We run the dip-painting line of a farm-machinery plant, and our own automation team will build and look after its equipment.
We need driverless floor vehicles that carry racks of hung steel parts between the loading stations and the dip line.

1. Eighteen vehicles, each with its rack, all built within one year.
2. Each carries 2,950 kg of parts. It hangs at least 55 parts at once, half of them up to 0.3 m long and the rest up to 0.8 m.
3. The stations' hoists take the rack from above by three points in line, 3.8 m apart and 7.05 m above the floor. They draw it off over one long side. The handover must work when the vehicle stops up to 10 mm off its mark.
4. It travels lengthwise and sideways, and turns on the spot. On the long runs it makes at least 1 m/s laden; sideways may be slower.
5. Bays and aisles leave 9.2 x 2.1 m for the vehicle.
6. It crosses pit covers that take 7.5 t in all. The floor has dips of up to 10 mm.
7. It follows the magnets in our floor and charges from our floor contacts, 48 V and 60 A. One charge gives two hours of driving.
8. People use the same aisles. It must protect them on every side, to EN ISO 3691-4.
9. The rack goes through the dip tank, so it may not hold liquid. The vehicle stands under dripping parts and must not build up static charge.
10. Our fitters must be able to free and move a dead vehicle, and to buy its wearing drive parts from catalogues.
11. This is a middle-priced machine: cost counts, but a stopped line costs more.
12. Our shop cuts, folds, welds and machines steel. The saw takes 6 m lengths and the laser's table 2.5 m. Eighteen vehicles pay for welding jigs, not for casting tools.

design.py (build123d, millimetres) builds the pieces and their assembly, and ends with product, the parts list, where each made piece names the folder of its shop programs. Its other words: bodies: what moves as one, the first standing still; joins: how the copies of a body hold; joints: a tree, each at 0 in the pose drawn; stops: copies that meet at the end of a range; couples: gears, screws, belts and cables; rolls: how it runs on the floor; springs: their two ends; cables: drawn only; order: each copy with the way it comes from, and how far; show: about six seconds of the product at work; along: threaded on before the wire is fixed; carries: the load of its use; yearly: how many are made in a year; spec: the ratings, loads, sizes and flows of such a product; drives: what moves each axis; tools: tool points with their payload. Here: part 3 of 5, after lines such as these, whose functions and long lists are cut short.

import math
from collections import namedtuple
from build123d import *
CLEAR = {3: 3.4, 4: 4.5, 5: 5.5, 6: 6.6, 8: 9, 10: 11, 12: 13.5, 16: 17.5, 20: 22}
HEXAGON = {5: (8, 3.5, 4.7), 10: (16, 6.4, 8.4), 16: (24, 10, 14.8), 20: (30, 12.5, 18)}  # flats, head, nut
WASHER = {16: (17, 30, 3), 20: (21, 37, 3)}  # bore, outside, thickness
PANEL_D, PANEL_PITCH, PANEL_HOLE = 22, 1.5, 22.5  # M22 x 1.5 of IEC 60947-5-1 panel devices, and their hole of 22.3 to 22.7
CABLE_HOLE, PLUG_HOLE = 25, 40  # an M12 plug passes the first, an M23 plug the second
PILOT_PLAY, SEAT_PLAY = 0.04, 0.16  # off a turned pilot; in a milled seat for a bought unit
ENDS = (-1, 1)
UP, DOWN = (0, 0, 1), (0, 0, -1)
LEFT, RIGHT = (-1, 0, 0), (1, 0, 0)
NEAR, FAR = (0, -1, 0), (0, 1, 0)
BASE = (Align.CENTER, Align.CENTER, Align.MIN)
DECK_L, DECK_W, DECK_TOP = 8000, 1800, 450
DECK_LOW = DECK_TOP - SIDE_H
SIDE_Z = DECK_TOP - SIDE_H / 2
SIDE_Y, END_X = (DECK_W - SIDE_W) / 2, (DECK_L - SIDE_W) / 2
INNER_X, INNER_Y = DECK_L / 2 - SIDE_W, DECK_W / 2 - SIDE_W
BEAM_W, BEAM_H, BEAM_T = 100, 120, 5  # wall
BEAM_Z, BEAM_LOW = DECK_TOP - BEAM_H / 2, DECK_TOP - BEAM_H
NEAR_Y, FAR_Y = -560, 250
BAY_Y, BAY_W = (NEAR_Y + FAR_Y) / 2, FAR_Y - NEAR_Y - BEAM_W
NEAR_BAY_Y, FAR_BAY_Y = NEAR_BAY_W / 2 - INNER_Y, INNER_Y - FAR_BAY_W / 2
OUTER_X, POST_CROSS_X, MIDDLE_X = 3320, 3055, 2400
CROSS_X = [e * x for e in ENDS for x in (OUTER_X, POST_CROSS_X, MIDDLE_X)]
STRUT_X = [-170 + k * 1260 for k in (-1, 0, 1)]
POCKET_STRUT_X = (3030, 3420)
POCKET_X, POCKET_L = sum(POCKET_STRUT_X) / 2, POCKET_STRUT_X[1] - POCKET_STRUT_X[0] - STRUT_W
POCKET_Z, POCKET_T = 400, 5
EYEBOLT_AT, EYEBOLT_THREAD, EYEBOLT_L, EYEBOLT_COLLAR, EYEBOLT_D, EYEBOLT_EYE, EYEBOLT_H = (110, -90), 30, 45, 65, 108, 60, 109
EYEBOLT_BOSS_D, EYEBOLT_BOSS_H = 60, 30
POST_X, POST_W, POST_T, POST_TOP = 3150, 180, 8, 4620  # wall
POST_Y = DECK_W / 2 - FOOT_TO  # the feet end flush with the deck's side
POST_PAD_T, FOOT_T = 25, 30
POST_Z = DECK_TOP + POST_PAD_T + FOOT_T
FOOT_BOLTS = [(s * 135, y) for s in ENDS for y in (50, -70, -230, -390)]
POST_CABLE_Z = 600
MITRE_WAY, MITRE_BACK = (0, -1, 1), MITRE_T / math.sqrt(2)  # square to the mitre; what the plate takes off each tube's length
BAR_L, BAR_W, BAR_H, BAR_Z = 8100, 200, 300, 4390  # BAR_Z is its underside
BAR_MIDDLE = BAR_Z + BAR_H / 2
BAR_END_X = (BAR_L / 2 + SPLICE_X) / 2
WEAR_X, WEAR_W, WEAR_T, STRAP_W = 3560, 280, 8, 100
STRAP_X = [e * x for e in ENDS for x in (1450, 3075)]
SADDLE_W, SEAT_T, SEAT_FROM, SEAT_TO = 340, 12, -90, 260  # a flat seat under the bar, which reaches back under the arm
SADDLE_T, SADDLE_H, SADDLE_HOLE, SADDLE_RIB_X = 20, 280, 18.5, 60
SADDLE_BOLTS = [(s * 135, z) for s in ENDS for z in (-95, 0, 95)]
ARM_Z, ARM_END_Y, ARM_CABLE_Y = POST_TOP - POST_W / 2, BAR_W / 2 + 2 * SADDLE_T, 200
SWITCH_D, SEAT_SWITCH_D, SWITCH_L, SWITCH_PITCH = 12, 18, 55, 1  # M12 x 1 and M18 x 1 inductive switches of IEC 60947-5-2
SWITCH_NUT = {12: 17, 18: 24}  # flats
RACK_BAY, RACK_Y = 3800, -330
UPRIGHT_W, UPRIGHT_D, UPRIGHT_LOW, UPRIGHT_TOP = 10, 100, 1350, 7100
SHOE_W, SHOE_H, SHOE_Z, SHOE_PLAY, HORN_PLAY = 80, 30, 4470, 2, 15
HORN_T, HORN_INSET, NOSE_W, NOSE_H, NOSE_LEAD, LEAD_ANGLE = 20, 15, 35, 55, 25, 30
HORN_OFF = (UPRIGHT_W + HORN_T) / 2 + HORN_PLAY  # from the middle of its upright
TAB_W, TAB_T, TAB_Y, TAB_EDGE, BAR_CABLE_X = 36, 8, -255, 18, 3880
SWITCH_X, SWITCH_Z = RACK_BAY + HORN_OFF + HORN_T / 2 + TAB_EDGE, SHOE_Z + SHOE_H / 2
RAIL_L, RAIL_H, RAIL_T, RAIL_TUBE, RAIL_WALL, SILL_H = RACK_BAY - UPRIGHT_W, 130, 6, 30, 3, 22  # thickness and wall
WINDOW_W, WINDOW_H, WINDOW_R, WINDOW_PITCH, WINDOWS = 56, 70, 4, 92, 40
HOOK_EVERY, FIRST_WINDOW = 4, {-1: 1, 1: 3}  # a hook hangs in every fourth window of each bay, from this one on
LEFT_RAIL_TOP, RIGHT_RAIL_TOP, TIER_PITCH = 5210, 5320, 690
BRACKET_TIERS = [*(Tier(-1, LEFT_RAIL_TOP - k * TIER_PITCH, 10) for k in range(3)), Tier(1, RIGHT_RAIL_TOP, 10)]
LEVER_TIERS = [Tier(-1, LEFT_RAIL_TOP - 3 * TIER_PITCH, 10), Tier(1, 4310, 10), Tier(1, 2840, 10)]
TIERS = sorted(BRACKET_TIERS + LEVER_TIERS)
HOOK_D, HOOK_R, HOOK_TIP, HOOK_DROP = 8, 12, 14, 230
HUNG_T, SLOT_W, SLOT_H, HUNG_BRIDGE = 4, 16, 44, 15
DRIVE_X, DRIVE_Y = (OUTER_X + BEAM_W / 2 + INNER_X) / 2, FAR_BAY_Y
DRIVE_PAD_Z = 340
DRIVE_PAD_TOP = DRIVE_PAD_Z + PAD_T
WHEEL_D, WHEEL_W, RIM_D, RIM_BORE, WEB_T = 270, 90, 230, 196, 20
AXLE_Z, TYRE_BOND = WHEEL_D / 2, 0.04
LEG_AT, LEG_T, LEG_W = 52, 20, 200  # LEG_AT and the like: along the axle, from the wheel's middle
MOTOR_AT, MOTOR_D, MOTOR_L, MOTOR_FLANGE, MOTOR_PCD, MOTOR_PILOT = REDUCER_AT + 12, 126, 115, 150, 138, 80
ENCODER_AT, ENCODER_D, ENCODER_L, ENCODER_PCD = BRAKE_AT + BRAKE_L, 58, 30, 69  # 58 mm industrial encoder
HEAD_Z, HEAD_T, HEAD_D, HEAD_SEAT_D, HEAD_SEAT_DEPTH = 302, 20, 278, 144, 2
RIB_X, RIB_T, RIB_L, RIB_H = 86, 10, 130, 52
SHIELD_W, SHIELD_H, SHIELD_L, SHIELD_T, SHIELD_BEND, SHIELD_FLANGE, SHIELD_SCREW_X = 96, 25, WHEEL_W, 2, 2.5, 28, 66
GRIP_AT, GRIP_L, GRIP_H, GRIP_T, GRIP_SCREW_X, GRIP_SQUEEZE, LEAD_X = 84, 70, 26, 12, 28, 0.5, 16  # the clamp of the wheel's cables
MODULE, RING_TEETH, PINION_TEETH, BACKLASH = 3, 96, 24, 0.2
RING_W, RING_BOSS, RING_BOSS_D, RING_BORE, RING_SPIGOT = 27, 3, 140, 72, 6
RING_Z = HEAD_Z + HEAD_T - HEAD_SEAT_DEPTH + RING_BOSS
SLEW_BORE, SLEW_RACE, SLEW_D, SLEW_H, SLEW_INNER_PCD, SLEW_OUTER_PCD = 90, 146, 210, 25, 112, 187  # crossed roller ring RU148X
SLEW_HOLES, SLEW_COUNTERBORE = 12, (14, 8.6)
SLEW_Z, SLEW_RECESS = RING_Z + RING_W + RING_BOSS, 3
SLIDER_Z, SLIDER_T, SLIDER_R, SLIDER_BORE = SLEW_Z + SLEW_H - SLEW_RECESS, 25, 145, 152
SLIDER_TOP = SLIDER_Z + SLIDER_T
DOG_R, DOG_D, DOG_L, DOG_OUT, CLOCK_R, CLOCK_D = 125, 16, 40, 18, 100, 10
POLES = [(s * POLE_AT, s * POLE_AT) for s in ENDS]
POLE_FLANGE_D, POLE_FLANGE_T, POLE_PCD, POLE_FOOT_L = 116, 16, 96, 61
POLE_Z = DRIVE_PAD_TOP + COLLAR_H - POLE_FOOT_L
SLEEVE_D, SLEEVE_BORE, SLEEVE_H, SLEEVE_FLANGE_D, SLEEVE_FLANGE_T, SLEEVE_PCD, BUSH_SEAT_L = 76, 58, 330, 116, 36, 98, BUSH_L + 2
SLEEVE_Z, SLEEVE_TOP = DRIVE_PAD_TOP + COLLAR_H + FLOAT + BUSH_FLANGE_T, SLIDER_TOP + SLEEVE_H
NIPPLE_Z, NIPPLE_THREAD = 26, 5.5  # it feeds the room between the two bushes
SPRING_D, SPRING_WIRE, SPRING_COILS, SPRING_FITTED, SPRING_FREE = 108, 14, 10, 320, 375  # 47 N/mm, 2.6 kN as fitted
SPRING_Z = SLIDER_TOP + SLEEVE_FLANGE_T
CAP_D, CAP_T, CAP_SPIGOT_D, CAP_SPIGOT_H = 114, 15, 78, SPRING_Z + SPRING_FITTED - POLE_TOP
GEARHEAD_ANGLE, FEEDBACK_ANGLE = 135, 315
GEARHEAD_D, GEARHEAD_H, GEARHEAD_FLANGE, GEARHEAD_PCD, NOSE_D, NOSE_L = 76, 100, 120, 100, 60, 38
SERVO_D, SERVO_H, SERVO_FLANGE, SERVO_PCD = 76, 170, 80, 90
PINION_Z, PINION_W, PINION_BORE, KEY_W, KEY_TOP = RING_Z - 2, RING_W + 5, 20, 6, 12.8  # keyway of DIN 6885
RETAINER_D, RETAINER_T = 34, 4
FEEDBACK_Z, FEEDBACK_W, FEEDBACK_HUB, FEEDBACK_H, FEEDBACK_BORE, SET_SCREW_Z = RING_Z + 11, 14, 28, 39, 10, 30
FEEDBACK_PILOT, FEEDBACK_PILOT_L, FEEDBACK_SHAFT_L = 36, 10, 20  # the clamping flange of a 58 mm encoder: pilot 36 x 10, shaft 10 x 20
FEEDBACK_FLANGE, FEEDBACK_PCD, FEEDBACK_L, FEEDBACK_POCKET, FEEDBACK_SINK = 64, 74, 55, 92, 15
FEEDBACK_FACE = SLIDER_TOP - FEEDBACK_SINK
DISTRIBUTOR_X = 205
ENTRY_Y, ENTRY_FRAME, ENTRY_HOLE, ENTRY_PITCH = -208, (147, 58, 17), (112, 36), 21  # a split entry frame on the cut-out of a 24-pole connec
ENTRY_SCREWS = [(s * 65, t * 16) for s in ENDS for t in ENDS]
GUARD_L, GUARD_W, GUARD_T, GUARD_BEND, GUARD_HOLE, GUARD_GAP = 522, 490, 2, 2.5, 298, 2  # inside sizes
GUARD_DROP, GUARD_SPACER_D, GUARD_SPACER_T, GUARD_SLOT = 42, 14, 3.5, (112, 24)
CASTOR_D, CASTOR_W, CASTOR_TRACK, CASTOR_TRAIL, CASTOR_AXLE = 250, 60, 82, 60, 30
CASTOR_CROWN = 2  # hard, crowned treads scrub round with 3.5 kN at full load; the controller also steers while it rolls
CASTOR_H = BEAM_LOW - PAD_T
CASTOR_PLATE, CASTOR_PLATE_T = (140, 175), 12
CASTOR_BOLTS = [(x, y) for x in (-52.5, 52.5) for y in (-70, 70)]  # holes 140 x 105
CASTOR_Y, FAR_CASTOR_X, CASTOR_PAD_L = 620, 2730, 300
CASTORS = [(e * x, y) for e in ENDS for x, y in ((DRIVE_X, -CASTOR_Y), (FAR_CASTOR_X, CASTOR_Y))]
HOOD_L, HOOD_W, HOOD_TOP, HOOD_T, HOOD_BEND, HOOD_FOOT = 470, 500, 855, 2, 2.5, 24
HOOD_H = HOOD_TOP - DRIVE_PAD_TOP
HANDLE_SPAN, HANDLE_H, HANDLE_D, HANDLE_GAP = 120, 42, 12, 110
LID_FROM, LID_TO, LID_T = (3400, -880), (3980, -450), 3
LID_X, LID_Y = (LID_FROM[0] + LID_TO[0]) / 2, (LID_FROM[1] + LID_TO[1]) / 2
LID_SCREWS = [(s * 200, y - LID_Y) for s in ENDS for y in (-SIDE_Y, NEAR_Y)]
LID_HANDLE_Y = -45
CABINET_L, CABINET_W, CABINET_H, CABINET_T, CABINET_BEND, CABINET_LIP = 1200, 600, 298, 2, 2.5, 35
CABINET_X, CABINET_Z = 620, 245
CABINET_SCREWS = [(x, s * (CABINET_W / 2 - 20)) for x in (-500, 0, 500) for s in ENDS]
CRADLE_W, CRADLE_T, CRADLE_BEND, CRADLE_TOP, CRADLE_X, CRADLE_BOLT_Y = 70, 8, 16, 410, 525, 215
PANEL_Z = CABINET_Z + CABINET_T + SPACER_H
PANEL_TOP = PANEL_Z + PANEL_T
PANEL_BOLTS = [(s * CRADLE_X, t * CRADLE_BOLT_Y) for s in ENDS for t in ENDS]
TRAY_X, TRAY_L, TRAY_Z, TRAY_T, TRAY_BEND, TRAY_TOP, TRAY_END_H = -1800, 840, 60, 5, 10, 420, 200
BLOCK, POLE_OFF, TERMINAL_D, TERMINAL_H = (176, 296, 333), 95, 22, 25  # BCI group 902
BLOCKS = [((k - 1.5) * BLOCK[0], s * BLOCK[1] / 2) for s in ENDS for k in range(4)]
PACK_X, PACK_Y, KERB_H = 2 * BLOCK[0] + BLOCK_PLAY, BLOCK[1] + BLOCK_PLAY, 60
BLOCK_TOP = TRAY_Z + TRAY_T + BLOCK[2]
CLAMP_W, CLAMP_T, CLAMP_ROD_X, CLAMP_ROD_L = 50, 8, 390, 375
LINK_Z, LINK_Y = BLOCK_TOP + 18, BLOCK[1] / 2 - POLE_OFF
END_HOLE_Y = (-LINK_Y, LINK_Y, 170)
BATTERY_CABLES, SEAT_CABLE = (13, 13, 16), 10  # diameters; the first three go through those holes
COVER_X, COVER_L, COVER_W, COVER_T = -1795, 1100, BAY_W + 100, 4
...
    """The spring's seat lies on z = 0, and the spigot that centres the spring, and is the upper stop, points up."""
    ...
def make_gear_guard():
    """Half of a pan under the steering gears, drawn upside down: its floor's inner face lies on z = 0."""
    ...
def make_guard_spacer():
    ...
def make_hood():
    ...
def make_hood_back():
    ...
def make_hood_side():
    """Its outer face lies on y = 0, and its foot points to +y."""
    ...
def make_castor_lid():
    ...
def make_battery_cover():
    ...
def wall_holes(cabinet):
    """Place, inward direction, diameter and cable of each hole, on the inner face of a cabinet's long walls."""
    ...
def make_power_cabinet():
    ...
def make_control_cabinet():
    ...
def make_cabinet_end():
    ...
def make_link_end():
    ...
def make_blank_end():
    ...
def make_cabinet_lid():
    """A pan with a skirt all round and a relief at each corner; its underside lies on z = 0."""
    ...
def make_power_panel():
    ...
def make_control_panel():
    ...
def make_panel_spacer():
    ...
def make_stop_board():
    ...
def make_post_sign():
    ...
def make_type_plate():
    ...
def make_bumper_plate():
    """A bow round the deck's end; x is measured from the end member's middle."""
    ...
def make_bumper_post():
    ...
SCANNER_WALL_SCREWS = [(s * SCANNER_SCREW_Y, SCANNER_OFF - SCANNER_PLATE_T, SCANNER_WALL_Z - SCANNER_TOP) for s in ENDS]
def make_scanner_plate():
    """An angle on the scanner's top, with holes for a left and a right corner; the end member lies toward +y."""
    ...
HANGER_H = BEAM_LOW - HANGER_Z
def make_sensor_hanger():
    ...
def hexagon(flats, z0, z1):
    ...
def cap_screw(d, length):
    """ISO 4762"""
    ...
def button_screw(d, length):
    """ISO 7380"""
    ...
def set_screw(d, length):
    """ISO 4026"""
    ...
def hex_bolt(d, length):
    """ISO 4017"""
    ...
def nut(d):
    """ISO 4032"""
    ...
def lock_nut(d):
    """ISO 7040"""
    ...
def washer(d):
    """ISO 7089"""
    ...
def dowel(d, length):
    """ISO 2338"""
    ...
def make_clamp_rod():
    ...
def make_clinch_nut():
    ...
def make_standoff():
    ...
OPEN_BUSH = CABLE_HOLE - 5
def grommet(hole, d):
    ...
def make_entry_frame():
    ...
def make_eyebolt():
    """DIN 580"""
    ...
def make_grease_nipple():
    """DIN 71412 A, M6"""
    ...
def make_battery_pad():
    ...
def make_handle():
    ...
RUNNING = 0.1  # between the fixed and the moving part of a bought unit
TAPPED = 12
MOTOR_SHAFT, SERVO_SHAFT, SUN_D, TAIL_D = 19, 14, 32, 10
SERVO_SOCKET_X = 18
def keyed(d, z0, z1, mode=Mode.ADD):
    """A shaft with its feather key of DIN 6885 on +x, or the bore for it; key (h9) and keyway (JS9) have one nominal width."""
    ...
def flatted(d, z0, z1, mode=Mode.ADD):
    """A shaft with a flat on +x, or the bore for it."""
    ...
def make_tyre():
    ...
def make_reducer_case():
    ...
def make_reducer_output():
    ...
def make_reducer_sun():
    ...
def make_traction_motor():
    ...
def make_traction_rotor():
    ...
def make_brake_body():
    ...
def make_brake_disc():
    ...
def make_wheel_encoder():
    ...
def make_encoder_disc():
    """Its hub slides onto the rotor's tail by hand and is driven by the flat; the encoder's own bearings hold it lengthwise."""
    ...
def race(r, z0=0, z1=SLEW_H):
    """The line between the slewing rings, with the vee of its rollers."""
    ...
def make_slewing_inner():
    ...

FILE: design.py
def make_slewing_outer():
    with BuildPart() as ring:
        turned([(SLEW_D / 2, SLEW_H), (SLEW_D / 2, 0), *race(SLEW_RACE / 2)])
        bore(CLEAR[8], 0, SLEW_H, SLEW_SCREWS)
        bore(SLEW_COUNTERBORE[0], 0, SLEW_COUNTERBORE[1], SLEW_SCREWS)
    return ring.part


# The steering parts are drawn from the slider's top face.
SHAFT_END = PINION_Z - SLIDER_TOP + 1


def make_gearhead_case():
    with BuildPart() as case:
        step(NOSE_D - PILOT_PLAY, -NOSE_L, 0)
        step(GEARHEAD_FLANGE, 0, 12)
        step(GEARHEAD_D, 12, GEARHEAD_H)
        with BuildSketch(Plane.XY.offset(GEARHEAD_H)):
            RectangleRounded(SERVO_FLANGE, SERVO_FLANGE, 6)
        extrude(amount=-TAPPED)
        bore(30 + RUNNING, -NOSE_L, 15)
        bore(60, 15, 55)
        bore(26 + RUNNING, 55, GEARHEAD_H)
        bore(50, GEARHEAD_H - 3, GEARHEAD_H)
        bore(CLEAR[8], 0, 12, GEARHEAD_SCREWS)
        bore(6, GEARHEAD_H - TAPPED, GEARHEAD_H, SERVO_SCREWS)
    return case.part


def make_gearhead_output():
    shoulder = SHAFT_END + PINION_W - 1
    with BuildPart() as output:
        keyed(PINION_BORE - PILOT_PLAY, SHAFT_END, shoulder)
        step(30, shoulder, 16)
        step(59, 15 + RUNNING, 55 - RUNNING)
        bore(27, 40, 55)
        bore(6, SHAFT_END, SHAFT_END + 16)
    return output.part


def make_gearhead_sun():
    with BuildPart() as sun:
        step(26, 40.5, GEARHEAD_H - 4)
        keyed(SERVO_SHAFT, GEARHEAD_H - 32, GEARHEAD_H - 4, Mode.SUBTRACT)
    return sun.part


def make_steering_motor():
    """Its flange lies on z = 0; its encoder sits under the cap."""
    with BuildPart() as motor:
        with BuildSketch():
            RectangleRounded(SERVO_FLANGE, SERVO_FLANGE, 6)
        extrude(amount=8)
        step(50 - PILOT_PLAY, -2.5, 0)
        step(SERVO_D, 8, SERVO_H - 35)
        step(SERVO_D - 8, SERVO_H - 35, SERVO_H)
        for s, d in ((-1, 18), (1, 12)):
            step(d, SERVO_H, SERVO_H + SOCKET_H, at=(s * SERVO_SOCKET_X, 0))
        bore(42, 18, SERVO_H - 55)
        bore(15 + RUNNING, -3, SERVO_H - 15)
        bore(CLEAR[6], 0, 8, SERVO_SCREWS)
    return motor.part


def make_steering_rotor():
    with BuildPart() as rotor:
        keyed(SERVO_SHAFT, -30, -4)
        step(15, -4, SERVO_H - 16)
        step(41, 18 + RUNNING, SERVO_H - 55 - RUNNING)
    return rotor.part


def make_feedback_encoder():
    with BuildPart() as encoder:
        with BuildSketch():
            RectangleRounded(FEEDBACK_FLANGE, FEEDBACK_FLANGE, 4)
        extrude(amount=6)
        step(FEEDBACK_PILOT - PILOT_PLAY, -FEEDBACK_PILOT_L, 0)
        step(ENCODER_D, 6, FEEDBACK_L)
        step(12, FEEDBACK_L, FEEDBACK_L + SOCKET_H)
        bore(FEEDBACK_BORE + RUNNING, -FEEDBACK_PILOT_L, 30)
        bore(44, 24, 30)
        bore(CLEAR[5], 0, 6, FEEDBACK_SCREWS)
    return encoder.part


def make_feedback_shaft():
    """It has a flat for the pinion's set screw."""
    low = -FEEDBACK_PILOT_L - FEEDBACK_SHAFT_L
    with BuildPart() as shaft:
        step(FEEDBACK_BORE, low, 25)
        step(42, 24 + RUNNING, 30 - RUNNING)
        with Locations((FEEDBACK_BORE / 2, 0, low)):
            Box(2, FEEDBACK_BORE, 16, align=BASE, mode=Mode.SUBTRACT)
    return shaft.part


def make_proximity_switch(d, inserted):
    """Its sensing face lies on z = 0; its lock nut stands at the depth to which it is screwed in."""
    with BuildPart() as switch:
        step(d, 0, SWITCH_L)
        hexagon(SWITCH_NUT[d], inserted, inserted + 4)
    return switch.part


LIMIT_Z, SEATED_Y = RING_Z + RING_W + DOG_OUT + 1.5, RACK_Y + UPRIGHT_D / 2 + SHOE_PLAY + 1  # both are set by their threads
SEATED_IN = TAB_Y + TAB_T / 2 - SEATED_Y


# A castor is drawn from the floor under its swivel axis.
def make_castor_plate():
    low = CASTOR_H - CASTOR_PLATE_T
    with BuildPart() as top:
        with BuildSketch(Plane.XY.offset(low)):
            RectangleRounded(*CASTOR_PLATE, 10)
        extrude(amount=CASTOR_PLATE_T)
        step(110, low - 4, low)
        step(90 - RUNNING, low - 22, low - 4)
        step(110 - RUNNING, low - 22, low - 14)
        bore(CLEAR[12], low, CASTOR_H, CASTOR_BOLTS)
    return top.part


def make_castor_fork():
    top, low, axle, half = CASTOR_H - CASTOR_PLATE_T - 4 - RUNNING, CASTOR_D + 12, (-CASTOR_TRAIL, CASTOR_D / 2), (CASTOR_TRACK + CASTOR_W) / 2
    with BuildPart() as fork:
        step(136, low, top)
        bore(90, top - 18, top)
        bore(110, top - 18, top - 10 + 2 * RUNNING)
        extrude(outline([(55, low), (-66, low), (axle[0] - 38, axle[1] - 32), (axle[0] + 30, axle[1] - 32)], Plane.XZ), (CASTOR_TRACK - CASTOR_W) / 2 - RUNNING, both=True)
        with Locations(Plane((axle[0], 0, axle[1]), z_dir=FAR)):
            Cylinder((CASTOR_AXLE - RUNNING) / 2, 2 * half)
            with Locations((0, 0, half - 4), (0, 0, 4 - half)):
                Cylinder(CASTOR_AXLE / 2 + 8, 8 - 2 * RUNNING)
    return fork.part


def make_castor_wheel():
    """Crowned polyurethane on an iron centre, with sealed ball bearings; +z is its outer side."""
    r, half, hub = CASTOR_D / 2, CASTOR_W / 2, CASTOR_AXLE / 2
    with BuildPart() as wheel:
        with BuildSketch(Plane.XZ):
            with BuildLine():
                ThreePointArc((r - CASTOR_CROWN, -half), (r, 0), (r - CASTOR_CROWN, half))
                Polyline((r - CASTOR_CROWN, half), (r - 26, half), (r - 32, 8), (50, 8), (45, half), (hub + 10, half), (hub + 10, half - 8), (hub, half - 8),
                         (hub, -half), (45, -half), (50, -8), (r - 32, -8), (r - 26, -half), (r - CASTOR_CROWN, -half))
            make_face()
        revolve(axis=Axis.Z)
    return wheel.part


# ------------------------------------------------------------------------------------ bought electrics
def fittings(housing):
    """Gives the part in hand a housing's two ears and its sockets."""
    length, width, height = housing.size
    Box(length + 2 * EAR, min(width - 10, 40), EAR_T, align=BASE)
    bore(CLEAR[5], 0, EAR_T, ears(housing))
    for x, y, d in housing.sockets.values():
        step(d, height - 2, height + SOCKET_H, at=(x, y))
    for x, side, z, d in housing.ports.values():
        with Locations(Plane((x, side * (width / 2 + SOCKET_H), z), z_dir=(0, -side, 0))):
            Cylinder(d / 2, 2 * SOCKET_H, align=BASE)


def housed(housing, fins=0):
    """A device with its two ears and its sockets; fins run along two sides of a device that sheds heat."""
    length, width, height = housing.size
    with BuildPart() as device:
        with BuildSketch():
            RectangleRounded(length, width, 4)
        extrude(amount=height)
        chamfer(device.faces().sort_by(Axis.Z)[-1].edges(), 2)
        for k in range(fins):
            with Locations(*[(0, s * width / 2, 10 + 8 * k) for s in ENDS]):
                Box(length - 20, 16, 4, mode=Mode.SUBTRACT)
        fittings(housing)
    return device.part


def sealed(housing, corner, crown):
    """A die-cast tray under a crowned cover; the seam of their gasket runs round it under the crown."""
    length, width, height = housing.size
    seam = 1.5
    with BuildPart() as device:
        with BuildSketch():
            RectangleRounded(length, width, corner)
        extrude(amount=height)
        fillet(device.faces().sort_by(Axis.Z)[-1].edges(), crown)
        with BuildSketch(Plane.XY.offset(height - crown - 2 * seam)):
            Rectangle(length, width)
            RectangleRounded(length - 2 * seam, width - 2 * seam, corner - seam, mode=Mode.SUBTRACT)
        extrude(amount=seam, mode=Mode.SUBTRACT)
        fittings(housing)
    return device.part


def make_busbar_block():
    """Its ears lie far apart, so they are slotted."""
    with BuildPart() as block:
        add(housed(BUSBAR))
        with BuildSketch(), Locations(*ears(BUSBAR)):
            SlotOverall(EAR_SLOT, CLEAR[5])
        extrude(amount=EAR_T, mode=Mode.SUBTRACT)
    return block.part


def make_isolator():
    """Its spindle reaches back through the cabinet's wall."""
    with BuildPart() as isolator:
        add(housed(ISOLATOR))
        flatted(SPINDLE_D, 0, -CABINET_T - KNOB_GAP - KNOB_GRIP)
    return isolator.part


def make_isolator_knob():
    with BuildPart() as knob:
        step(50, 0, 6)
        with BuildSketch():
            SlotOverall(50, 16)
        extrude(amount=KNOB_H)
        flatted(SPINDLE_D - KNOB_PRESS, 0, KNOB_GRIP, Mode.SUBTRACT)
    return knob.part


def make_battery_block():
    with BuildPart() as block:
        with BuildSketch():
            RectangleRounded(BLOCK[0], BLOCK[1], 8)
        extrude(amount=BLOCK[2])
        for s in ENDS:
            step(TERMINAL_D, BLOCK[2], BLOCK[2] + TERMINAL_H, at=(0, s * POLE_OFF))
        with Locations((55, 0, BLOCK[2])), GridLocations(1, 70, 1, 3):
            Cylinder(12, 5, align=BASE)
    return block.part


def under_slung(pads):
    """A bar under a hanger, with its socket beside the hanger and, for the charger, contact pads."""
    with BuildPart() as bar:
        Box(*SENSOR, align=BASE)
        chamfer(bar.faces().sort_by(Axis.Z)[0].edges(), 4)
        step(20, SENSOR[2], SENSOR[2] + SOCKET_H, at=(0, SENSOR_SOCKET_Y))
        for y in pads:
            with Locations((0, y, -4)):
                Box(44, 90, 4, align=BASE)
        bore(CLEAR[5], 0, SENSOR[2], SENSOR_SCREWS)
        bore(10, 0, 6, SENSOR_SCREWS)
    return bar.part


def make_magnet_bar():
    return under_slung(())


def make_charging_bar():
    return under_slung((-180, 0, 180))


def make_scanner():
    """It hangs head down. Its round front looks to +x, the middle of its 270 degrees; its back, with the sockets, is the blind quarter."""
    r, head = SCANNER_W / 2, SCANNER_CAP + SCANNER_WINDOW
    with BuildPart() as scanner:
        turned([(0, 0), (30, 0), (30, SCANNER_CAP), (28, SCANNER_CAP), (36, head), (0, head)])
        with BuildSketch(Plane.XY.offset(head)) as body:
            Circle(r)
            Rectangle(r, SCANNER_W, align=(Align.MAX, Align.CENTER))
            fillet(body.vertices().group_by(Axis.X)[0], 6)
        extrude(amount=SCANNER_H - head)
        for s in ENDS:
            step(12, SCANNER_H, SCANNER_H + SOCKET_H, at=polar(SCANNER_SOCKET_R, s * 135))
        bore(5, SCANNER_H - TAPPED, SCANNER_H, SCANNER_SCREWS)
    return scanner.part


def make_contact_edge():
    """Its top lies on z = 0 and its outer face on y = 0."""
    with BuildPart() as edge:
        extrude(outline([(0, 0), (0, 8 - EDGE_H), (8, -EDGE_H), (EDGE_W, -EDGE_H), (EDGE_W, -EDGE_FLANGE_T), (EDGE_W + EDGE_FLANGE, -EDGE_FLANGE_T), (EDGE_W + EDGE_FLANGE, 0)], Plane.YZ), EDGE_L / 2, both=True)
        bore(CLEAR[6], -EDGE_FLANGE_T, 0, [(x, EDGE_Y - EDGE_SCREW_Y) for x in EDGE_SCREW_X])
    return edge.part

def make_bumper_edge():
    """A switching foam bumper, drawn from the same origin as the bumper plate whose rim it takes."""
    bow = lambda x, y: [(BUMPER_FROM - END_X, -y), (x - END_X, -y), (x - END_X, y), (BUMPER_FROM - END_X, y)]
    top = Plane.XY.offset(RUBBER_H - RUBBER_LIP)
    with BuildPart() as edge:
        extrude(outline(bow(RUBBER_TO, EDGE_Y), top), -RUBBER_H)
        extrude(outline(bow(BUMPER_TO - RUBBER_GRIP, BUMPER_W / 2 - RUBBER_GRIP), top), -RUBBER_H, mode=Mode.SUBTRACT)
        extrude(outline(bow(BUMPER_TO, BUMPER_W / 2)), BUMPER_T, mode=Mode.SUBTRACT)
    return edge.part


def make_stop_button():
    """Its contacts lie in its barrel, which ends in an M12 socket."""
    collar, barrel = STOP_COLLAR / 2, SOCKET_H - STOP_L
    with BuildPart() as button:
        turned([(0, -STOP_L), (6, -STOP_L), (6, barrel), (9, barrel), (9, -STEM_L), (PANEL_D / 2, -STEM_L), (PANEL_D / 2, 0), (collar, 0), (collar, 3), (16, 10), (8, 10), (8, 2), (0, 2)])
    return button.part


def make_stop_knob():
    with BuildPart() as knob:
        turned([(0, 2), (8, 2), (8, 16), (16, 18), (16, 24), (10, 28), (0, 28)])
    return knob.part


def make_warning_lamp():
    with BuildPart() as lamp:
        turned([(0, -STEM_L), (PANEL_D / 2, -STEM_L), (PANEL_D / 2, 0), (30, 0), (30, 5), (22, 12), (0, 14)])
    return lamp.part


def make_pendant_socket():
    """An oval flange, with a screw cap on its boss."""
    length, width, t = PENDANT_FLANGE
    with BuildPart() as socket:
        with BuildSketch():
            SlotOverall(length, width)
        extrude(amount=t)
        turned([(0, -STEM_L), (PANEL_D / 2, -STEM_L), (PANEL_D / 2, 0), (20, 0), (20, 8), (14, 8), (14, 10), (17, 10), (17, 18), (15, 20), (0, 20)])
        bore(CLEAR[5], 0, t, PENDANT_SCREWS)
    return socket.part


def make_antenna():
    """A stub on a hexagon foot."""
    with BuildPart() as antenna:
        turned([(0, -15), (ANTENNA_THREAD / 2, -15), (ANTENNA_THREAD / 2, 0), (11, 0), (11, 14), (8, 56), (0, 56)])
        fillet(antenna.faces().sort_by(Axis.Z)[-1].edges(), 6)
        hexagon(24, 0, 6)
    return antenna.part


def make_navigation_box():
    """A long case, whose cover has four sunk screws and a dome over the gyro at one end."""
    (length, width, height), (x, d, rise), inset = NAVIGATION_BOX.size, NAVIGATION_DOME, 18
    with BuildPart() as box:
        add(sealed(NAVIGATION_BOX, 18, 10))
        step(d, height, height + rise, at=(x, 0))
        fillet(box.faces().sort_by(Axis.Z)[-1].edges(), rise - 4)
        bore(9, height - 6, height, [(s * (length / 2 - inset), t * (width / 2 - inset)) for s in ENDS for t in ENDS])
    return box.part


def make_radio_box():
    return sealed(RADIO_BOX, 32, 28)


# ---------------------------------------------------------------------------------------------- places
def facing(at, way):
    """Puts a piece's +z along a level direction, with its +y up."""
    return Location(Plane(at, x_dir=Vector(UP).cross(Vector(way)), z_dir=way))


FLIP = Rot(180, 0, 0)
AXLE = Pos(0, 0, AXLE_Z) * Rot(90, 0, 0)
GEARHEAD, FEEDBACK = Pos(*GEARHEAD_AT, SLIDER_TOP), Pos(*FEEDBACK_AT, FEEDBACK_FACE)
MESH = Rot(0, 0, 180 / PINION_TEETH)  # a pinion's gap faces the ring's tooth
FEEDBACK_MESH = Rot(0, 0, FEEDBACK_ANGLE) * MESH
NEAR_SIDE, FAR_SIDE = Pos(0, -SIDE_Y, SIDE_Z), Pos(0, SIDE_Y, SIDE_Z) * Rot(0, 0, 180)
DRIVES = [Pos(e * DRIVE_X, DRIVE_Y) for e in ENDS]
POSTS = [Pos(e * POST_X, POST_Y) for e in ENDS]
SADDLES = [facing((e * POST_X, ARM_END_Y, BAR_MIDDLE), FAR) for e in ENDS]
CABINETS = [Pos(c * CABINET_X, BAY_Y, CABINET_Z) for c in ENDS]
LIDS = [Pos(e * LID_X, LID_Y, DECK_TOP) for e in ENDS]
BUMPERS = [Pos(e * END_X, 0, BUMPER_Z) * Rot(0, 0, 90 - 90 * e) for e in ENDS]
EDGES = [Rot(0, 0, 90 + 90 * s) * Pos(x, -EDGE_Y, DECK_LOW) for s in ENDS for x in EDGE_X]
CORNERS = [(e, s) for e in ENDS for s in ENDS]
DIAGONALS = [Rot(0, 0, math.degrees(math.atan2(s, e))) for e, s in CORNERS]  # +x looks out of the corner
SCANNERS = [Pos(e * SCANNER_X, s * SCANNER_Y, SCANNER_Z) * turn for (e, s), turn in zip(CORNERS, DIAGONALS)]
SCANNER_PLATES = [Pos(e * SCANNER_X, s * SCANNER_Y, SCANNER_TOP) * Rot(0, 0, -90 * e) for e, s in CORNERS]
STAYS = [Pos(e * STAY_X, s * STAY_Y, BUMPER_Z + BUMPER_T) * turn * Rot(0, 0, -90) for (e, s), turn in zip(CORNERS, DIAGONALS)]
DUCTS = [Pos(x, BAY_Y + s * DUCT_AT, DUCT_Z - DUCT_T) for s in ENDS for x in DUCT_X]
HANGERS = [Pos(x, BAY_Y, HANGER_Z) for x in HANGER_X]
TRAY = Pos(TRAY_X, BAY_Y, TRAY_Z)
NEAR_OUTRIGGER_X, NEAR_STRUT_X = [e * MIDDLE_X for e in ENDS], [e * x for e in ENDS for x in POCKET_STRUT_X] + STRUT_X
RACK_X = (-RACK_BAY, 0, RACK_BAY)
SHOES = list(zip(RACK_X, (-1, 1, 1)))  # each upright, and the side on which no rail is in its horn's way
RAIL_HALVES = [(tier, s) for tier in TIERS for s in ENDS]


def hook_seats(tiers):
    """Each hook's tier, and its place from the middle of its rail."""
    return [(tier, (FIRST_WINDOW[tier.bay] + k * HOOK_EVERY - (WINDOWS - 1) / 2) * WINDOW_PITCH) for tier in tiers for k in range(tier.hooks)]


def sills(tiers):
    return [Pos(tier.bay * RACK_BAY / 2 + x, RACK_Y, tier.top - RAIL_H + SILL_H) for tier, x in hook_seats(tiers)]


def spread(spots, z=0.0, turn=Location()):
    return [Pos(x, y, z) * turn for x, y in spots]


def on(frames, *places):
    """Each place in each frame."""
    return [frame * place for frame in frames for place in places]


def at(places, piece):
    return [place * piece for place in places]


def half(member, x):
    """The copy of a long member that lies at x."""
    return f"{'Left' if x < 0 else 'Right'} {member}-1"


def unit_place(cabinet, name):
    unit = UNITS[cabinet][name]
    return Pos(cabinet * CABINET_X + unit.x, BAY_Y + unit.y, PANEL_TOP)


POLE_FRAMES = on(DRIVES, *[Pos(*pole) * Rot(0, 0, 90 + 90 * s) for pole, s in zip(POLES, ENDS)])
AXLES, GEARHEADS, FEEDBACKS = on(DRIVES, AXLE), on(DRIVES, GEARHEAD), on(DRIVES, FEEDBACK)
HOODS, GUARDS = on(DRIVES, Pos(0, 0, DRIVE_PAD_TOP)), on(DRIVES, Pos(0, 0, DRIVE_PAD_Z - GUARD_DROP))
PADS = ([facing((s * PACK_X, t * BLOCK[1] / 2, TRAY_T + KERB_H / 2), (-s, 0, 0)) for s, t in CORNERS]
        + [facing((t * BLOCK[0], s * PACK_Y, TRAY_T + KERB_H / 2), (0, -s, 0)) for s, t in CORNERS])
SAFETY_BOXES = [facing((e * (OUTER_X + BEAM_W / 2), BAY_Y, BEAM_Z), (e, 0, 0)) for e in ENDS]
RADIO_BOXES = [Pos(e * RADIO_X, BAY_Y, SHELF_Z + SHELF_T) for e in ENDS]
NAVIGATION_BOXES = [Pos(e * FAR_CASTOR_X, NAVIGATION_Y, BEAM_LOW) for e in ENDS]
DISTRIBUTORS = on(HOODS, Pos(DISTRIBUTOR_X, 0) * Rot(0, 0, 90))
ENTRIES = [hood * Pos(0, ENTRY_Y) * Rot(0, 0, 90 - 90 * e) for hood, e in zip(HOODS, ENDS)]
RAIL_PLACES = [facing((tier.bay * RACK_BAY / 2, RACK_Y + s * RAIL_T / 2, tier.top - RAIL_H), (0, -s, 0)) for tier, s in RAIL_HALVES]
GUSSET_PLACES = [Location(Plane((e * UPRIGHT_W / 2, RACK_Y, z), x_dir=(e, 0, 0), z_dir=FAR)) for e, z in zip(ENDS, (LEFT_RAIL_TOP, RIGHT_RAIL_TOP - RAIL_H))]
ON_HOOK = facing((0, HUNG_T / 2, -HOOK_DROP), NEAR)
STOPS = [facing((e * STOP_X, s * DECK_W / 2, STOP_Z), (0, s, 0)) for e, s in CORNERS]
LAMPS = [facing((e * DECK_L / 2, s * LAMP_Y, LAMP_Z), (e, 0, 0)) for e, s in CORNERS]
PENDANT = facing((PENDANT_X, -DECK_W / 2, PENDANT_Z), NEAR)
CABINET_ENDS = on(CABINETS, *[facing((x, 0, CABINET_T), RIGHT) for x in (-CABINET_L / 2, CABINET_L / 2 - CABINET_T)])
FAR_WALL = facing((ISOLATOR_X - CABINET_X, BAY_Y + CABINET_W / 2 - CABINET_T, ISOLATOR_Z), NEAR)
BOARD = Pos(CABINET_X + BOARD_AT[0], BAY_Y + BOARD_AT[1], PANEL_Z)
HOUSINGS = ([(unit_place(c, name), unit.housing) for c in ENDS for name, unit in UNITS[c].items()]
            + [(place, housing) for places, housing in ((NAVIGATION_BOXES, NAVIGATION_BOX), (DISTRIBUTORS, DISTRIBUTOR), (SAFETY_BOXES, SAFETY_BOX), (RADIO_BOXES, RADIO_BOX)) for place in places])
# Each grommet: where its flange lies, the way it faces, the piece that it is pushed into, its hole and its bore.
Bush = namedtuple("Bush", "at way host hole d")
END_WALL = CABINET_L / 2 - CABINET_T
BUSHES = ([Bush(Vector(e * INNER_X, s * LAMP_Y, EXIT_Z), (-e, 0, 0), f"End member-{1 + (e > 0)}", CABLE_HOLE, OPEN_BUSH) for e, s in CORNERS]
          + [Bush(Vector(PENDANT_X, -INNER_Y, PENDANT_Z), FAR, half("near side", PENDANT_X), CABLE_HOLE, OPEN_BUSH)]
          + [Bush(Vector(e * POST_X, POST_Y - POST_W / 2, POST_CABLE_Z), NEAR, f"Post-{1 + (e > 0)}", CABLE_HOLE, SEAT_CABLE) for e in ENDS]
          + [Bush(Vector(e * POST_X, ARM_CABLE_Y, POST_TOP), UP, f"Arm-{1 + (e > 0)}", CABLE_HOLE, SEAT_CABLE) for e in ENDS]
          + [Bush(Vector(e * BAR_CABLE_X, s * BAR_W / 2, SWITCH_Z), (0, s, 0), f"Load bar end-{1 + (e > 0)}", CABLE_HOLE, SEAT_CABLE) for e, s in CORNERS]
          + [Bush(Vector(p) + Vector(c * CABINET_X, BAY_Y, CABINET_Z), way, f"{name} cabinet-1", hole, d) for name, c in (("Power", -1), ("Control", 1)) for p, way, hole, d in wall_holes(c)]
          + [Bush(Vector(-CABINET_X - END_WALL, BAY_Y + y, LINK_Z), RIGHT, "Cabinet end-1", CABLE_HOLE, d) for y, d in zip(END_HOLE_Y, BATTERY_CABLES)]
          + [Bush(Vector(c * (CABINET_X - END_WALL), BAY_Y + link.y, link.z), (c, 0, 0), f"Link end-{1 + (c > 0)}", CABLE_HOLE, link.d) for c in ENDS for link in LINKS])


def grommets(hole, d):
    return at([Location(Plane(bush.at, z_dir=bush.way)) for bush in BUSHES if (bush.hole, bush.d) == (hole, d)], grommet(hole, d))


if __name__ == "__main__":
    assembly = Compound(children=[
        NEAR_SIDE * make_left_near_side(),  # Left near side-1
        NEAR_SIDE * make_right_near_side(),  # Right near side-1
        FAR_SIDE * make_left_far_side(),  # Left far side-1
        FAR_SIDE * make_right_far_side(),  # Right far side-1
        *at([Pos(e * END_X, 0, SIDE_Z) * Rot(0, 0, 90 * e) for e in ENDS], make_end_member()),  # End member
        Pos(0, NEAR_Y, BEAM_Z) * make_left_near_beam(),  # Left near beam-1
        Pos(0, NEAR_Y, BEAM_Z) * make_right_near_beam(),  # Right near beam-1
        Pos(0, FAR_Y, BEAM_Z) * make_left_far_beam(),  # Left far beam-1
        Pos(0, FAR_Y, BEAM_Z) * make_right_far_beam(),  # Right far beam-1
        *at([Pos(x, BAY_Y, BEAM_Z) * Rot(0, 0, math.copysign(90, x)) for x in CROSS_X], make_cross_member()),  # Cross member
        *at([Pos(x, NEAR_BAY_Y, BEAM_Z) * Rot(0, 0, 90) for x in NEAR_OUTRIGGER_X], make_near_outrigger()),  # Near outrigger
        *at([Pos(x, FAR_BAY_Y, BEAM_Z) * Rot(0, 0, 90) for x in CROSS_X], make_far_outrigger()),  # Far outrigger
        *at([Pos(x, NEAR_BAY_Y, BEAM_Z) * Rot(0, 0, 90) for x in NEAR_STRUT_X], make_near_strut()),  # Near strut
        *at([Pos(x, FAR_BAY_Y, BEAM_Z) * Rot(0, 0, 90) for x in STRUT_X], make_far_strut()),  # Far strut
        *at([Pos(e * POCKET_X, NEAR_BAY_Y, POCKET_Z - POCKET_T) for e in ENDS], make_pocket_plate()),  # Pocket plate
        *at([Pos(e * RADIO_X, BAY_Y, SHELF_Z) * Rot(0, 0, 90 - 90 * e) for e in ENDS], make_radio_shelf()),  # Radio shelf
        *at(spread(CASTORS[::2], CASTOR_H), make_near_castor_pad()),  # Near castor pad
        *at(spread(CASTORS[1::2], CASTOR_H), make_far_castor_pad()),  # Far castor pad
        *at(on(DRIVES, Pos(0, 0, DRIVE_PAD_Z)), make_drive_pad()),  # Drive pad
        *at(on(POSTS, Pos(0, 0, DECK_TOP)), make_post_pad()),  # Post pad
        *at(on(CABINETS, *[Pos(s * CRADLE_X, 0, -CRADLE_T) for s in ENDS]), make_cradle()),  # Cradle
        TRAY * make_battery_tray(),  # Battery tray-1
        *at(on([TRAY], *[facing((s * PACK_X, 0, TRAY_T), (s, 0, 0)) for s in ENDS]), make_tray_end()),  # Tray end
        *at(on([TRAY], *[facing((0, s * PACK_Y, TRAY_T), (0, s, 0)) for s in ENDS]), make_tray_kerb()),  # Tray kerb
        *at(on(spread(CASTORS), Pos(*EYEBOLT_AT, CASTOR_H - EYEBOLT_BOSS_H)), make_eyebolt_boss()),  # Eyebolt boss
        *at(on(spread(CASTORS), Pos(*EYEBOLT_AT, BEAM_LOW)), make_eyebolt()),  # Eyebolt
        *at(DUCTS, make_cable_tray()),  # Cable tray
        *at(on(DUCTS, *spread(DUCT_SCREWS, DUCT_T)), make_tray_spacer()),  # Tray spacer
        *at(on(DUCTS, *spread(DUCT_SCREWS, 0, FLIP)), cap_screw(6, 90)),  # Tray screw

        *at(on(POSTS, Pos(0, 0, POST_Z - FOOT_T)), make_post_foot()),  # Post foot
        *at(on(POSTS, Pos(0, 0, POST_Z)), make_post()),  # Post
        *at(on(POSTS, Location(Plane((0, 0, ARM_Z - MITRE_BACK), x_dir=RIGHT, z_dir=MITRE_WAY))), make_mitre_plate()),  # Mitre plate
        *at(on(POSTS, Pos(0, 0, ARM_Z)), make_arm()),  # Arm
        *at(on(SADDLES, Pos(0, 0, -SADDLE_T)), make_saddle_plate()),  # Saddle plate
        *at([Pos(e * POST_X, 0, BAR_Z - SEAT_T) for e in ENDS], make_saddle_seat()),  # Saddle seat
        *at([facing((e * POST_X + s * SADDLE_RIB_X, ARM_END_Y, BAR_Z), RIGHT) for e, s in CORNERS], make_saddle_rib()),  # Saddle rib
        *at(on(SADDLES, *spread(SADDLE_BOLTS)), washer(16)),  # Saddle washer
        *at(on(SADDLES, *spread(SADDLE_BOLTS, WASHER[16][2])), hex_bolt(16, 40)),  # Saddle bolt
        *at(on(POSTS, *spread(FOOT_BOLTS, POST_Z)), washer(20)),  # Foot washer
        *at(on(POSTS, *spread(FOOT_BOLTS, POST_Z + WASHER[20][2])), hex_bolt(20, 55)),  # Foot bolt

        Pos(0, 0, BAR_MIDDLE) * make_load_bar(),  # Load bar-1
        *at([Pos(e * BAR_END_X, 0, BAR_MIDDLE) * Rot(0, 0, 90 - 90 * e) for e in ENDS], make_load_bar_end()),  # Load bar end
        *at([facing((e * BAR_L / 2, 0, BAR_MIDDLE), (e, 0, 0)) for e in ENDS], make_bar_cap()),  # Bar cap
        *at(on(SADDLES, Pos(0, 0, -2 * SADDLE_T)), make_bar_pad()),  # Bar pad
        *at([facing((e * WEAR_X, -BAR_W / 2, BAR_MIDDLE), NEAR) for e in ENDS], make_wear_plate()),  # Wear plate
        *at([facing((x, -BAR_W / 2, BAR_MIDDLE), NEAR) for x in STRAP_X], make_wear_strap()),  # Wear strap
        *at([facing((x + s * HORN_OFF - HORN_T / 2, 0, SHOE_Z), RIGHT) for x, s in SHOES], make_bar_horn()),  # Bar horn
        *at([facing((e * SWITCH_X, TAB_Y + e * TAB_T / 2, SWITCH_Z), (0, -e, 0)) for e in ENDS], make_switch_tab()),  # Switch tab
        *at([facing((e * SWITCH_X, SEATED_Y, SWITCH_Z), FAR) for e in ENDS], make_proximity_switch(SEAT_SWITCH_D, SEATED_IN)),  # Seat switch

        *at([Pos(x, RACK_Y, UPRIGHT_LOW) for x in RACK_X], make_rack_upright()),  # Rack upright
        *at([facing((x + s * (UPRIGHT_W + SHOE_W) / 2, RACK_Y, SHOE_Z + SHOE_H / 2), NEAR) for x, s in SHOES], make_rack_shoe()),  # Rack shoe
        *at([Pos(tier.bay * RACK_BAY / 2, RACK_Y, tier.top - RAIL_TUBE / 2) for tier in TIERS], make_rail_tube()),  # Rail tube
        *at(RAIL_PLACES, make_rack_rail()),  # Rack rail
        *at(GUSSET_PLACES, make_rail_gusset()),  # Rail gusset
        *at(sills(BRACKET_TIERS + LEVER_TIERS), make_long_hook()),  # Long hook
        *at(on(sills(BRACKET_TIERS), ON_HOOK), make_hung_bracket()),  # Hung bracket
        *at(on(sills(LEVER_TIERS), ON_HOOK), make_hung_lever()),  # Hung lever

        *at(on(POLE_FRAMES, Pos(0, 0, POLE_Z)), make_guide_pole()),  # Guide pole
        *at(on(POLE_FRAMES, Pos(0, 0, DRIVE_PAD_Z)), make_pole_foot()),  # Pole foot
        *at(on(POLE_FRAMES, *spread(POLE_SCREWS, DRIVE_PAD_Z - POLE_FLANGE_T, FLIP)), cap_screw(10, 35)),  # Pole screw
        *at(on(POLE_FRAMES, Pos(0, 0, SLIDER_TOP)), make_guide_sleeve()),  # Guide sleeve
        *at(on(POLE_FRAMES[::2], Pos(0, 0, SLEEVE_Z), Pos(0, 0, SLEEVE_TOP) * FLIP), make_guide_bush()),  # Guide bush
        *at(on(POLE_FRAMES[1::2], Pos(0, 0, SLEEVE_Z)), make_follower_bush()),  # Follower bush
        *at(on(POLE_FRAMES, facing((SLEEVE_FLANGE_D / 2, 0, SLIDER_TOP + NIPPLE_Z), RIGHT)), make_grease_nipple()),  # Grease nipple
        *at(on(POLE_FRAMES, *spread(SLEEVE_SCREWS, SLEEVE_Z, FLIP)), cap_screw(8, 30)),  # Sleeve screw
        *at(on(POLE_FRAMES, Pos(0, 0, SPRING_Z)), make_suspension_spring()),  # Suspension spring
        *at(on(POLE_FRAMES, Pos(0, 0, SPRING_Z + SPRING_FITTED) * FLIP), make_spring_cap()),  # Spring cap
        *at(on(POLE_FRAMES, *[Pos(0, 0, SPRING_Z + SPRING_FITTED + CAP_T + k * HEXAGON[20][2]) for k in (0, 1)]), nut(20)),  # Spring nut
        *at(on(DRIVES, Pos(0, 0, SLIDER_Z)), make_slider()),  # Slider
        *at(on(DRIVES, Pos(0, 0, SLEW_Z)), make_slewing_outer()),  # Slewing outer ring
        *at(on(DRIVES, Pos(0, 0, SLEW_Z)), make_slewing_inner()),  # Slewing inner ring
        *at(on(DRIVES, *spread(SLEW_SCREWS, SLEW_Z + SLEW_COUNTERBORE[1], FLIP)), cap_screw(8, 30)),  # Slewing screw
        *at(on(DRIVES, *spread(STOP_PINS, SLIDER_Z - DOG_OUT)), dowel(DOG_D, DOG_L)),  # Stop pin
        *at(on(DRIVES, *spread(LIMIT_SWITCHES, LIMIT_Z)), make_proximity_switch(SWITCH_D, SLIDER_TOP - LIMIT_Z)),  # Limit switch
        *at(GEARHEADS, make_gearhead_case()),  # Gearhead case
        *at(on(GEARHEADS, MESH), make_gearhead_output()),  # Gearhead output
        *at(GEARHEADS, make_gearhead_sun()),  # Gearhead sun
        *at(on(GEARHEADS, *spread(GEARHEAD_SCREWS, 12)), cap_screw(8, 30)),  # Gearhead screw
        *at(on(GEARHEADS, Pos(0, 0, GEARHEAD_H)), make_steering_motor()),  # Steering motor
        *at(on(GEARHEADS, Pos(0, 0, GEARHEAD_H)), make_steering_rotor()),  # Steering rotor
        *at(on(GEARHEADS, *spread(SERVO_SCREWS, GEARHEAD_H + 8)), cap_screw(6, 18)),  # Steering motor screw
        *at(on(GEARHEADS, Pos(0, 0, PINION_Z - SLIDER_TOP) * MESH), make_steering_pinion()),  # Steering pinion
        *at(on(GEARHEADS, Pos(0, 0, PINION_Z - SLIDER_TOP) * FLIP), make_pinion_retainer()),  # Pinion retainer
        *at(on(GEARHEADS, Pos(0, 0, PINION_Z - RETAINER_T - SLIDER_TOP) * FLIP), button_screw(6, 16)),  # Pinion screw
        *at(FEEDBACKS, make_feedback_encoder()),  # Feedback encoder
        *at(on(FEEDBACKS, FEEDBACK_MESH), make_feedback_shaft()),  # Feedback shaft
        *at(on(FEEDBACKS, *spread(FEEDBACK_SCREWS, 6)), cap_screw(5, 16)),  # Feedback screw
        *at(on(FEEDBACKS, Pos(0, 0, FEEDBACK_Z - FEEDBACK_FACE) * FEEDBACK_MESH), make_feedback_pinion()),  # Feedback pinion
        *at(on(FEEDBACKS, FEEDBACK_MESH * facing((FEEDBACK_HUB / 2, 0, FEEDBACK_Z + SET_SCREW_Z - FEEDBACK_FACE), RIGHT)), set_screw(4, 10)),  # Set screw
        *at(on(DRIVES, Pos(0, 0, RING_Z)), make_ring_gear()),  # Ring gear
        *at(on(DRIVES, Pos(*DOG_AT, RING_Z + RING_W + DOG_OUT - DOG_L)), dowel(DOG_D, DOG_L)),  # Stop dog
        *at(on(DRIVES, Pos(*CLOCK_AT, HEAD_Z + 2)), dowel(CLOCK_D, DOG_L)),  # Clocking pin
        *at(on(DRIVES, *spread(RING_SCREWS, SLEW_Z + SLEW_H - SLEW_COUNTERBORE[1])), cap_screw(8, 60)),  # Ring screw
        *at(on(DRIVES, Pos(0, 0, HEAD_Z)), make_carrier_head()),  # Carrier head
        *at(on(AXLES, Pos(0, 0, LEG_AT)), make_carrier_leg()),  # Carrier leg
        *at(on(DRIVES, *[facing((s * RIB_X, -LEG_AT, HEAD_Z), RIGHT) for s in ENDS]), make_carrier_rib()),  # Carrier rib
        *at(on(DRIVES, Pos(0, 0, HEAD_Z - SHIELD_H) * Rot(0, 0, 90)), make_cable_shield()),  # Cable shield
        *at(on(DRIVES, *spread(SHIELD_SCREWS, HEAD_Z - SHIELD_T, FLIP)), cap_screw(5, 12)),  # Shield screw
        *at(on(DRIVES, facing((0, GRIP_T / 2 - GRIP_AT, HEAD_Z), NEAR)), make_cable_clamp()),  # Cable clamp
        *at(on(DRIVES, *spread(GRIP_SCREWS, HEAD_Z - GRIP_H, FLIP)), cap_screw(5, 35)),  # Clamp screw
        *at(ENTRIES, make_entry_frame()),  # Entry frame
        *at(on(ENTRIES, *spread(ENTRY_SCREWS, ENTRY_FRAME[2])), cap_screw(5, 35)),  # Entry screw
        *at(AXLES, make_reducer_case()),  # Reducer case
        *at(AXLES, make_reducer_output()),  # Reducer output
        *at(AXLES, make_reducer_sun()),  # Reducer sun

        *at(on(AXLES, *spread(REDUCER_SCREWS, MOTOR_AT)), cap_screw(10, 30)),  # Reducer screw
        *at(on(AXLES, Pos(0, 0, -WHEEL_W / 2)), make_wheel_rim()),  # Wheel rim
        *at(AXLES, make_tyre()),  # Tyre
        *at(on(AXLES, *spread(WHEEL_SCREWS, -WHEEL_W / 2, FLIP)), cap_screw(10, 35)),  # Wheel screw
        *at(AXLES, make_traction_motor()),  # Traction motor
        *at(AXLES, make_traction_rotor()),  # Traction rotor
        *at(on(AXLES, *spread(MOTOR_SCREWS, MOTOR_AT + 10)), cap_screw(6, 20)),  # Traction motor screw
        *at(AXLES, make_brake_body()),  # Brake body
        *at(AXLES, make_brake_disc()),  # Brake disc
        *at(on(AXLES, *spread(BRAKE_SCREWS, ENCODER_AT)), cap_screw(6, 45)),  # Brake screw
        *at(AXLES, make_wheel_encoder()),  # Wheel encoder
        *at(AXLES, make_encoder_disc()),  # Encoder disc
        *at(on(AXLES, *spread(ENCODER_SCREWS, ENCODER_AT + 2)), cap_screw(4, 10)),  # Encoder screw
        *at(on(GUARDS, Rot(0, 180, 0), FLIP), make_gear_guard()),  # Gear guard
        *at(on(GUARDS, *spread(HOOD_SCREWS)), make_guard_spacer()),  # Guard spacer
        *at(on(GUARDS, *spread(HOOD_SCREWS, -GUARD_T, FLIP)), cap_screw(6, 50)),  # Guard screw

        *at(spread(CASTORS), make_castor_plate()),  # Castor plate
        *at(spread(CASTORS), make_castor_fork()),  # Castor fork
        *at(on(spread(CASTORS), *[facing((-CASTOR_TRAIL, s * CASTOR_TRACK / 2, CASTOR_D / 2), (0, s, 0)) for s in ENDS]), make_castor_wheel()),  # Castor wheel
        *at(on(spread(CASTORS), *spread(CASTOR_BOLTS, CASTOR_H - CASTOR_PLATE_T, FLIP)), cap_screw(12, 30)),  # Castor screw

        *at(HOODS, make_hood()),  # Hood
        *at(on(HOODS, facing((0, HOOD_W / 2, 0), NEAR)), make_hood_back()),  # Hood back
        *at(on(HOODS, *[Pos(s * HOOD_L / 2, 0) * Rot(0, 0, -90 * s) for s in ENDS]), make_hood_side()),  # Hood side
        *at(on(HOODS, *spread(HOOD_SCREWS, HOOD_T)), cap_screw(6, 12)),  # Hood screw
        *at(LIDS, make_castor_lid()),  # Castor lid
        *at(on(LIDS, *spread(LID_SCREWS, LID_T)), button_screw(5, 10)),  # Lid screw
        *at(on(on(HOODS, Pos(0, 0, HOOD_H)) + on(LIDS, Pos(0, LID_HANDLE_Y, LID_T)), *[Pos(s * HANDLE_GAP / 2, 0) for s in ENDS]), make_handle()),  # Handle
        *at(on(on(HOODS, Pos(0, 0, HOOD_H - HOOD_T)) + on(LIDS, Pos(0, LID_HANDLE_Y)), *spread(HANDLE_SCREWS, 0, FLIP)), cap_screw(6, 12)),  # Handle screw
        Pos(COVER_X, BAY_Y, DECK_TOP) * make_battery_cover(),  # Battery cover-1
        *at(spread(about((COVER_X, BAY_Y), COVER_SCREWS), DECK_TOP + COVER_T), button_screw(5, 10)),  # Cover screw
        facing((-POST_X, POST_Y - POST_W / 2, POST_SIGN_Z), NEAR) * make_post_sign(),  # Post sign-1
        facing((0, -DECK_W / 2, TYPE_PLATE_Z), NEAR) * make_type_plate(),  # Type plate-1

        *at(on([TRAY], *spread(BLOCKS, TRAY_T)), make_battery_block()),  # Battery block
        *at(on([TRAY], *PADS), make_battery_pad()),  # Battery pad
        Pos(TRAY_X, BAY_Y, BLOCK_TOP) * make_battery_clamp(),  # Battery clamp-1
        *at([Pos(TRAY_X + s * CLAMP_ROD_X, BAY_Y, TRAY_Z - 15 + CLAMP_ROD_L) for s in ENDS], make_clamp_rod()),  # Clamp rod
        *at(on([Pos(TRAY_X + s * CLAMP_ROD_X, BAY_Y) for s in ENDS], Pos(0, 0, TRAY_Z) * FLIP, Pos(0, 0, BLOCK_TOP + CLAMP_T)), lock_nut(10)),  # Clamp nut
        *at([Pos(TRAY_X + s * CLAMP_ROD_X, BAY_Y, TRAY_Z + TRAY_T) for s in ENDS], nut(10)),  # Rod nut
        CABINETS[0] * make_power_cabinet(),  # Power cabinet-1
        CABINETS[1] * make_control_cabinet(),  # Control cabinet-1
        CABINET_ENDS[0] * make_cabinet_end(),  # Cabinet end-1
        *at(CABINET_ENDS[1:3], make_link_end()),  # Link end
        CABINET_ENDS[3] * make_blank_end(),  # Blank end-1
        *at(on(CABINETS, *spread(CABINET_SCREWS, CABINET_H - CABINET_T, FLIP)), make_clinch_nut()),  # Clinch nut
        *at(on(CABINETS, Pos(0, 0, CABINET_H)), make_cabinet_lid()),  # Cabinet lid
        *at(on(CABINETS, *spread(CABINET_SCREWS, CABINET_H + CABINET_T)), button_screw(6, 12)),  # Cabinet screw
        *at(on(CABINETS, *spread(PANEL_BOLTS, CABINET_T)), make_panel_spacer()),  # Panel spacer
        CABINETS[0] * Pos(0, 0, PANEL_Z - CABINET_Z) * make_power_panel(),  # Power panel-1
        CABINETS[1] * Pos(0, 0, PANEL_Z - CABINET_Z) * make_control_panel(),  # Control panel-1
        *at(on(CABINETS, *spread(PANEL_BOLTS, PANEL_TOP - CABINET_Z)), cap_screw(8, 25)),  # Panel screw
        *at([unit_place(-1, ("traction", e)) for e in ENDS], housed(TRACTION_DRIVE, fins=4)),  # Traction drive
        *at([unit_place(-1, ("steering", e)) for e in ENDS], housed(STEERING_DRIVE, fins=3)),  # Steering drive
        *at([unit_place(-1, f"contactor {k}") for k in (1, 2)], housed(CONTACTOR)),  # Contactor
        unit_place(-1, "precharge") * housed(PRECHARGE),  # Precharge resistor-1
        unit_place(-1, "busbar") * make_busbar_block(),  # Busbar block-1
        unit_place(-1, "fuse") * housed(FUSE),  # Main fuse-1
        FAR_WALL * make_isolator(),  # Isolator-1
        FAR_WALL * Pos(0, 0, -CABINET_T - KNOB_GAP) * FLIP * make_isolator_knob(),  # Isolator knob-1
        *at(on([FAR_WALL], *spread(ears(ISOLATOR), EAR_T)), cap_screw(5, 16)),  # Isolator screw
        *at(on([FAR_WALL], *spread(ears(ISOLATOR), -CABINET_T, FLIP)), lock_nut(5)),  # Isolator nut
        unit_place(-1, "regulator") * housed(REGULATOR, fins=4),  # Shunt regulator-1
        unit_place(-1, "converter") * housed(CONVERTER, fins=3),  # Converter-1
        unit_place(1, "controller") * housed(CONTROLLER, fins=4),  # Vehicle controller-1
        unit_place(1, "io") * housed(IO_MODULE),  # Signal module-1
        unit_place(1, "safety") * housed(SAFETY_CONTROLLER),  # Safety controller-1
        *at(NAVIGATION_BOXES, make_navigation_box()),  # Navigation box
        *at(DISTRIBUTORS, housed(DISTRIBUTOR)),  # Distributor
        *at(SAFETY_BOXES, housed(SAFETY_BOX)),  # Safety box
        *at(RADIO_BOXES, make_radio_box()),  # Radio box
        *at([place * spot for place, housing in HOUSINGS for spot in spread(ears(housing), EAR_T)], cap_screw(5, 12)),  # Housing screw
        *at(on([BOARD], *spread(BOARD_SCREWS)), make_standoff()),  # Standoff
        BOARD * Pos(0, 0, STANDOFF_H) * make_stop_board(),  # Stop board-1
        *at(on([BOARD], *spread(BOARD_SCREWS, STANDOFF_H + BOARD_T)), cap_screw(3, 6)),  # Board screw
        *grommets(CABLE_HOLE, 6),  # Small grommet
        *grommets(CABLE_HOLE, 10),  # Medium grommet
        *grommets(CABLE_HOLE, 13),  # Large grommet
        *grommets(CABLE_HOLE, 16),  # Charger grommet
        *grommets(PLUG_HOLE, TRUNK_CABLE),  # Trunk grommet
        *grommets(PLUG_HOLE, MOTOR_CABLE),  # Motor grommet
        *grommets(CABLE_HOLE, OPEN_BUSH),  # Cable bush

        *at(HANGERS, make_sensor_hanger()),  # Sensor hanger
        *at(on(HANGERS, *spread(HANGER_SCREWS, HANGER_H - HANGER_T, FLIP)), cap_screw(5, 10)),  # Hanger screw
        *at(on(HANGERS[:2], Pos(0, 0, -SENSOR[2])), make_magnet_bar()),  # Magnet bar
        HANGERS[2] * Pos(0, 0, -SENSOR[2]) * make_charging_bar(),  # Charging bar-1
        *at(on(HANGERS, *spread(SENSOR_SCREWS, 6 - SENSOR[2], FLIP)), cap_screw(5, 45)),  # Sensor screw
        *at(on(HANGERS, *spread(SENSOR_SCREWS, HANGER_T)), lock_nut(5)),  # Sensor nut
        *at(SCANNER_PLATES, make_scanner_plate()),  # Scanner plate
        *at(on(SCANNER_PLATES, *[facing(spot, NEAR) for spot in SCANNER_WALL_SCREWS]), cap_screw(6, 12)),  # Scanner plate screw
        *at(SCANNERS, make_scanner()),  # Scanner
        *at(on(SCANNERS, *spread(SCANNER_SCREWS, SCANNER_H + SCANNER_PLATE_T)), cap_screw(5, 12)),  # Scanner screw
        *at(EDGES, make_contact_edge()),  # Contact edge
        *at(on(EDGES, *spread([(x, EDGE_Y - EDGE_SCREW_Y) for x in EDGE_SCREW_X], -EDGE_FLANGE_T, FLIP)), cap_screw(6, 12)),  # Edge screw
        *at(BUMPERS, make_bumper_plate()),  # Bumper plate
        *at(BUMPERS, make_bumper_edge()),  # Bumper edge
        *at(on(BUMPERS, *spread(about((-END_X, 0), BUMPER_POSTS), BUMPER_T)), make_bumper_post()),  # Bumper post
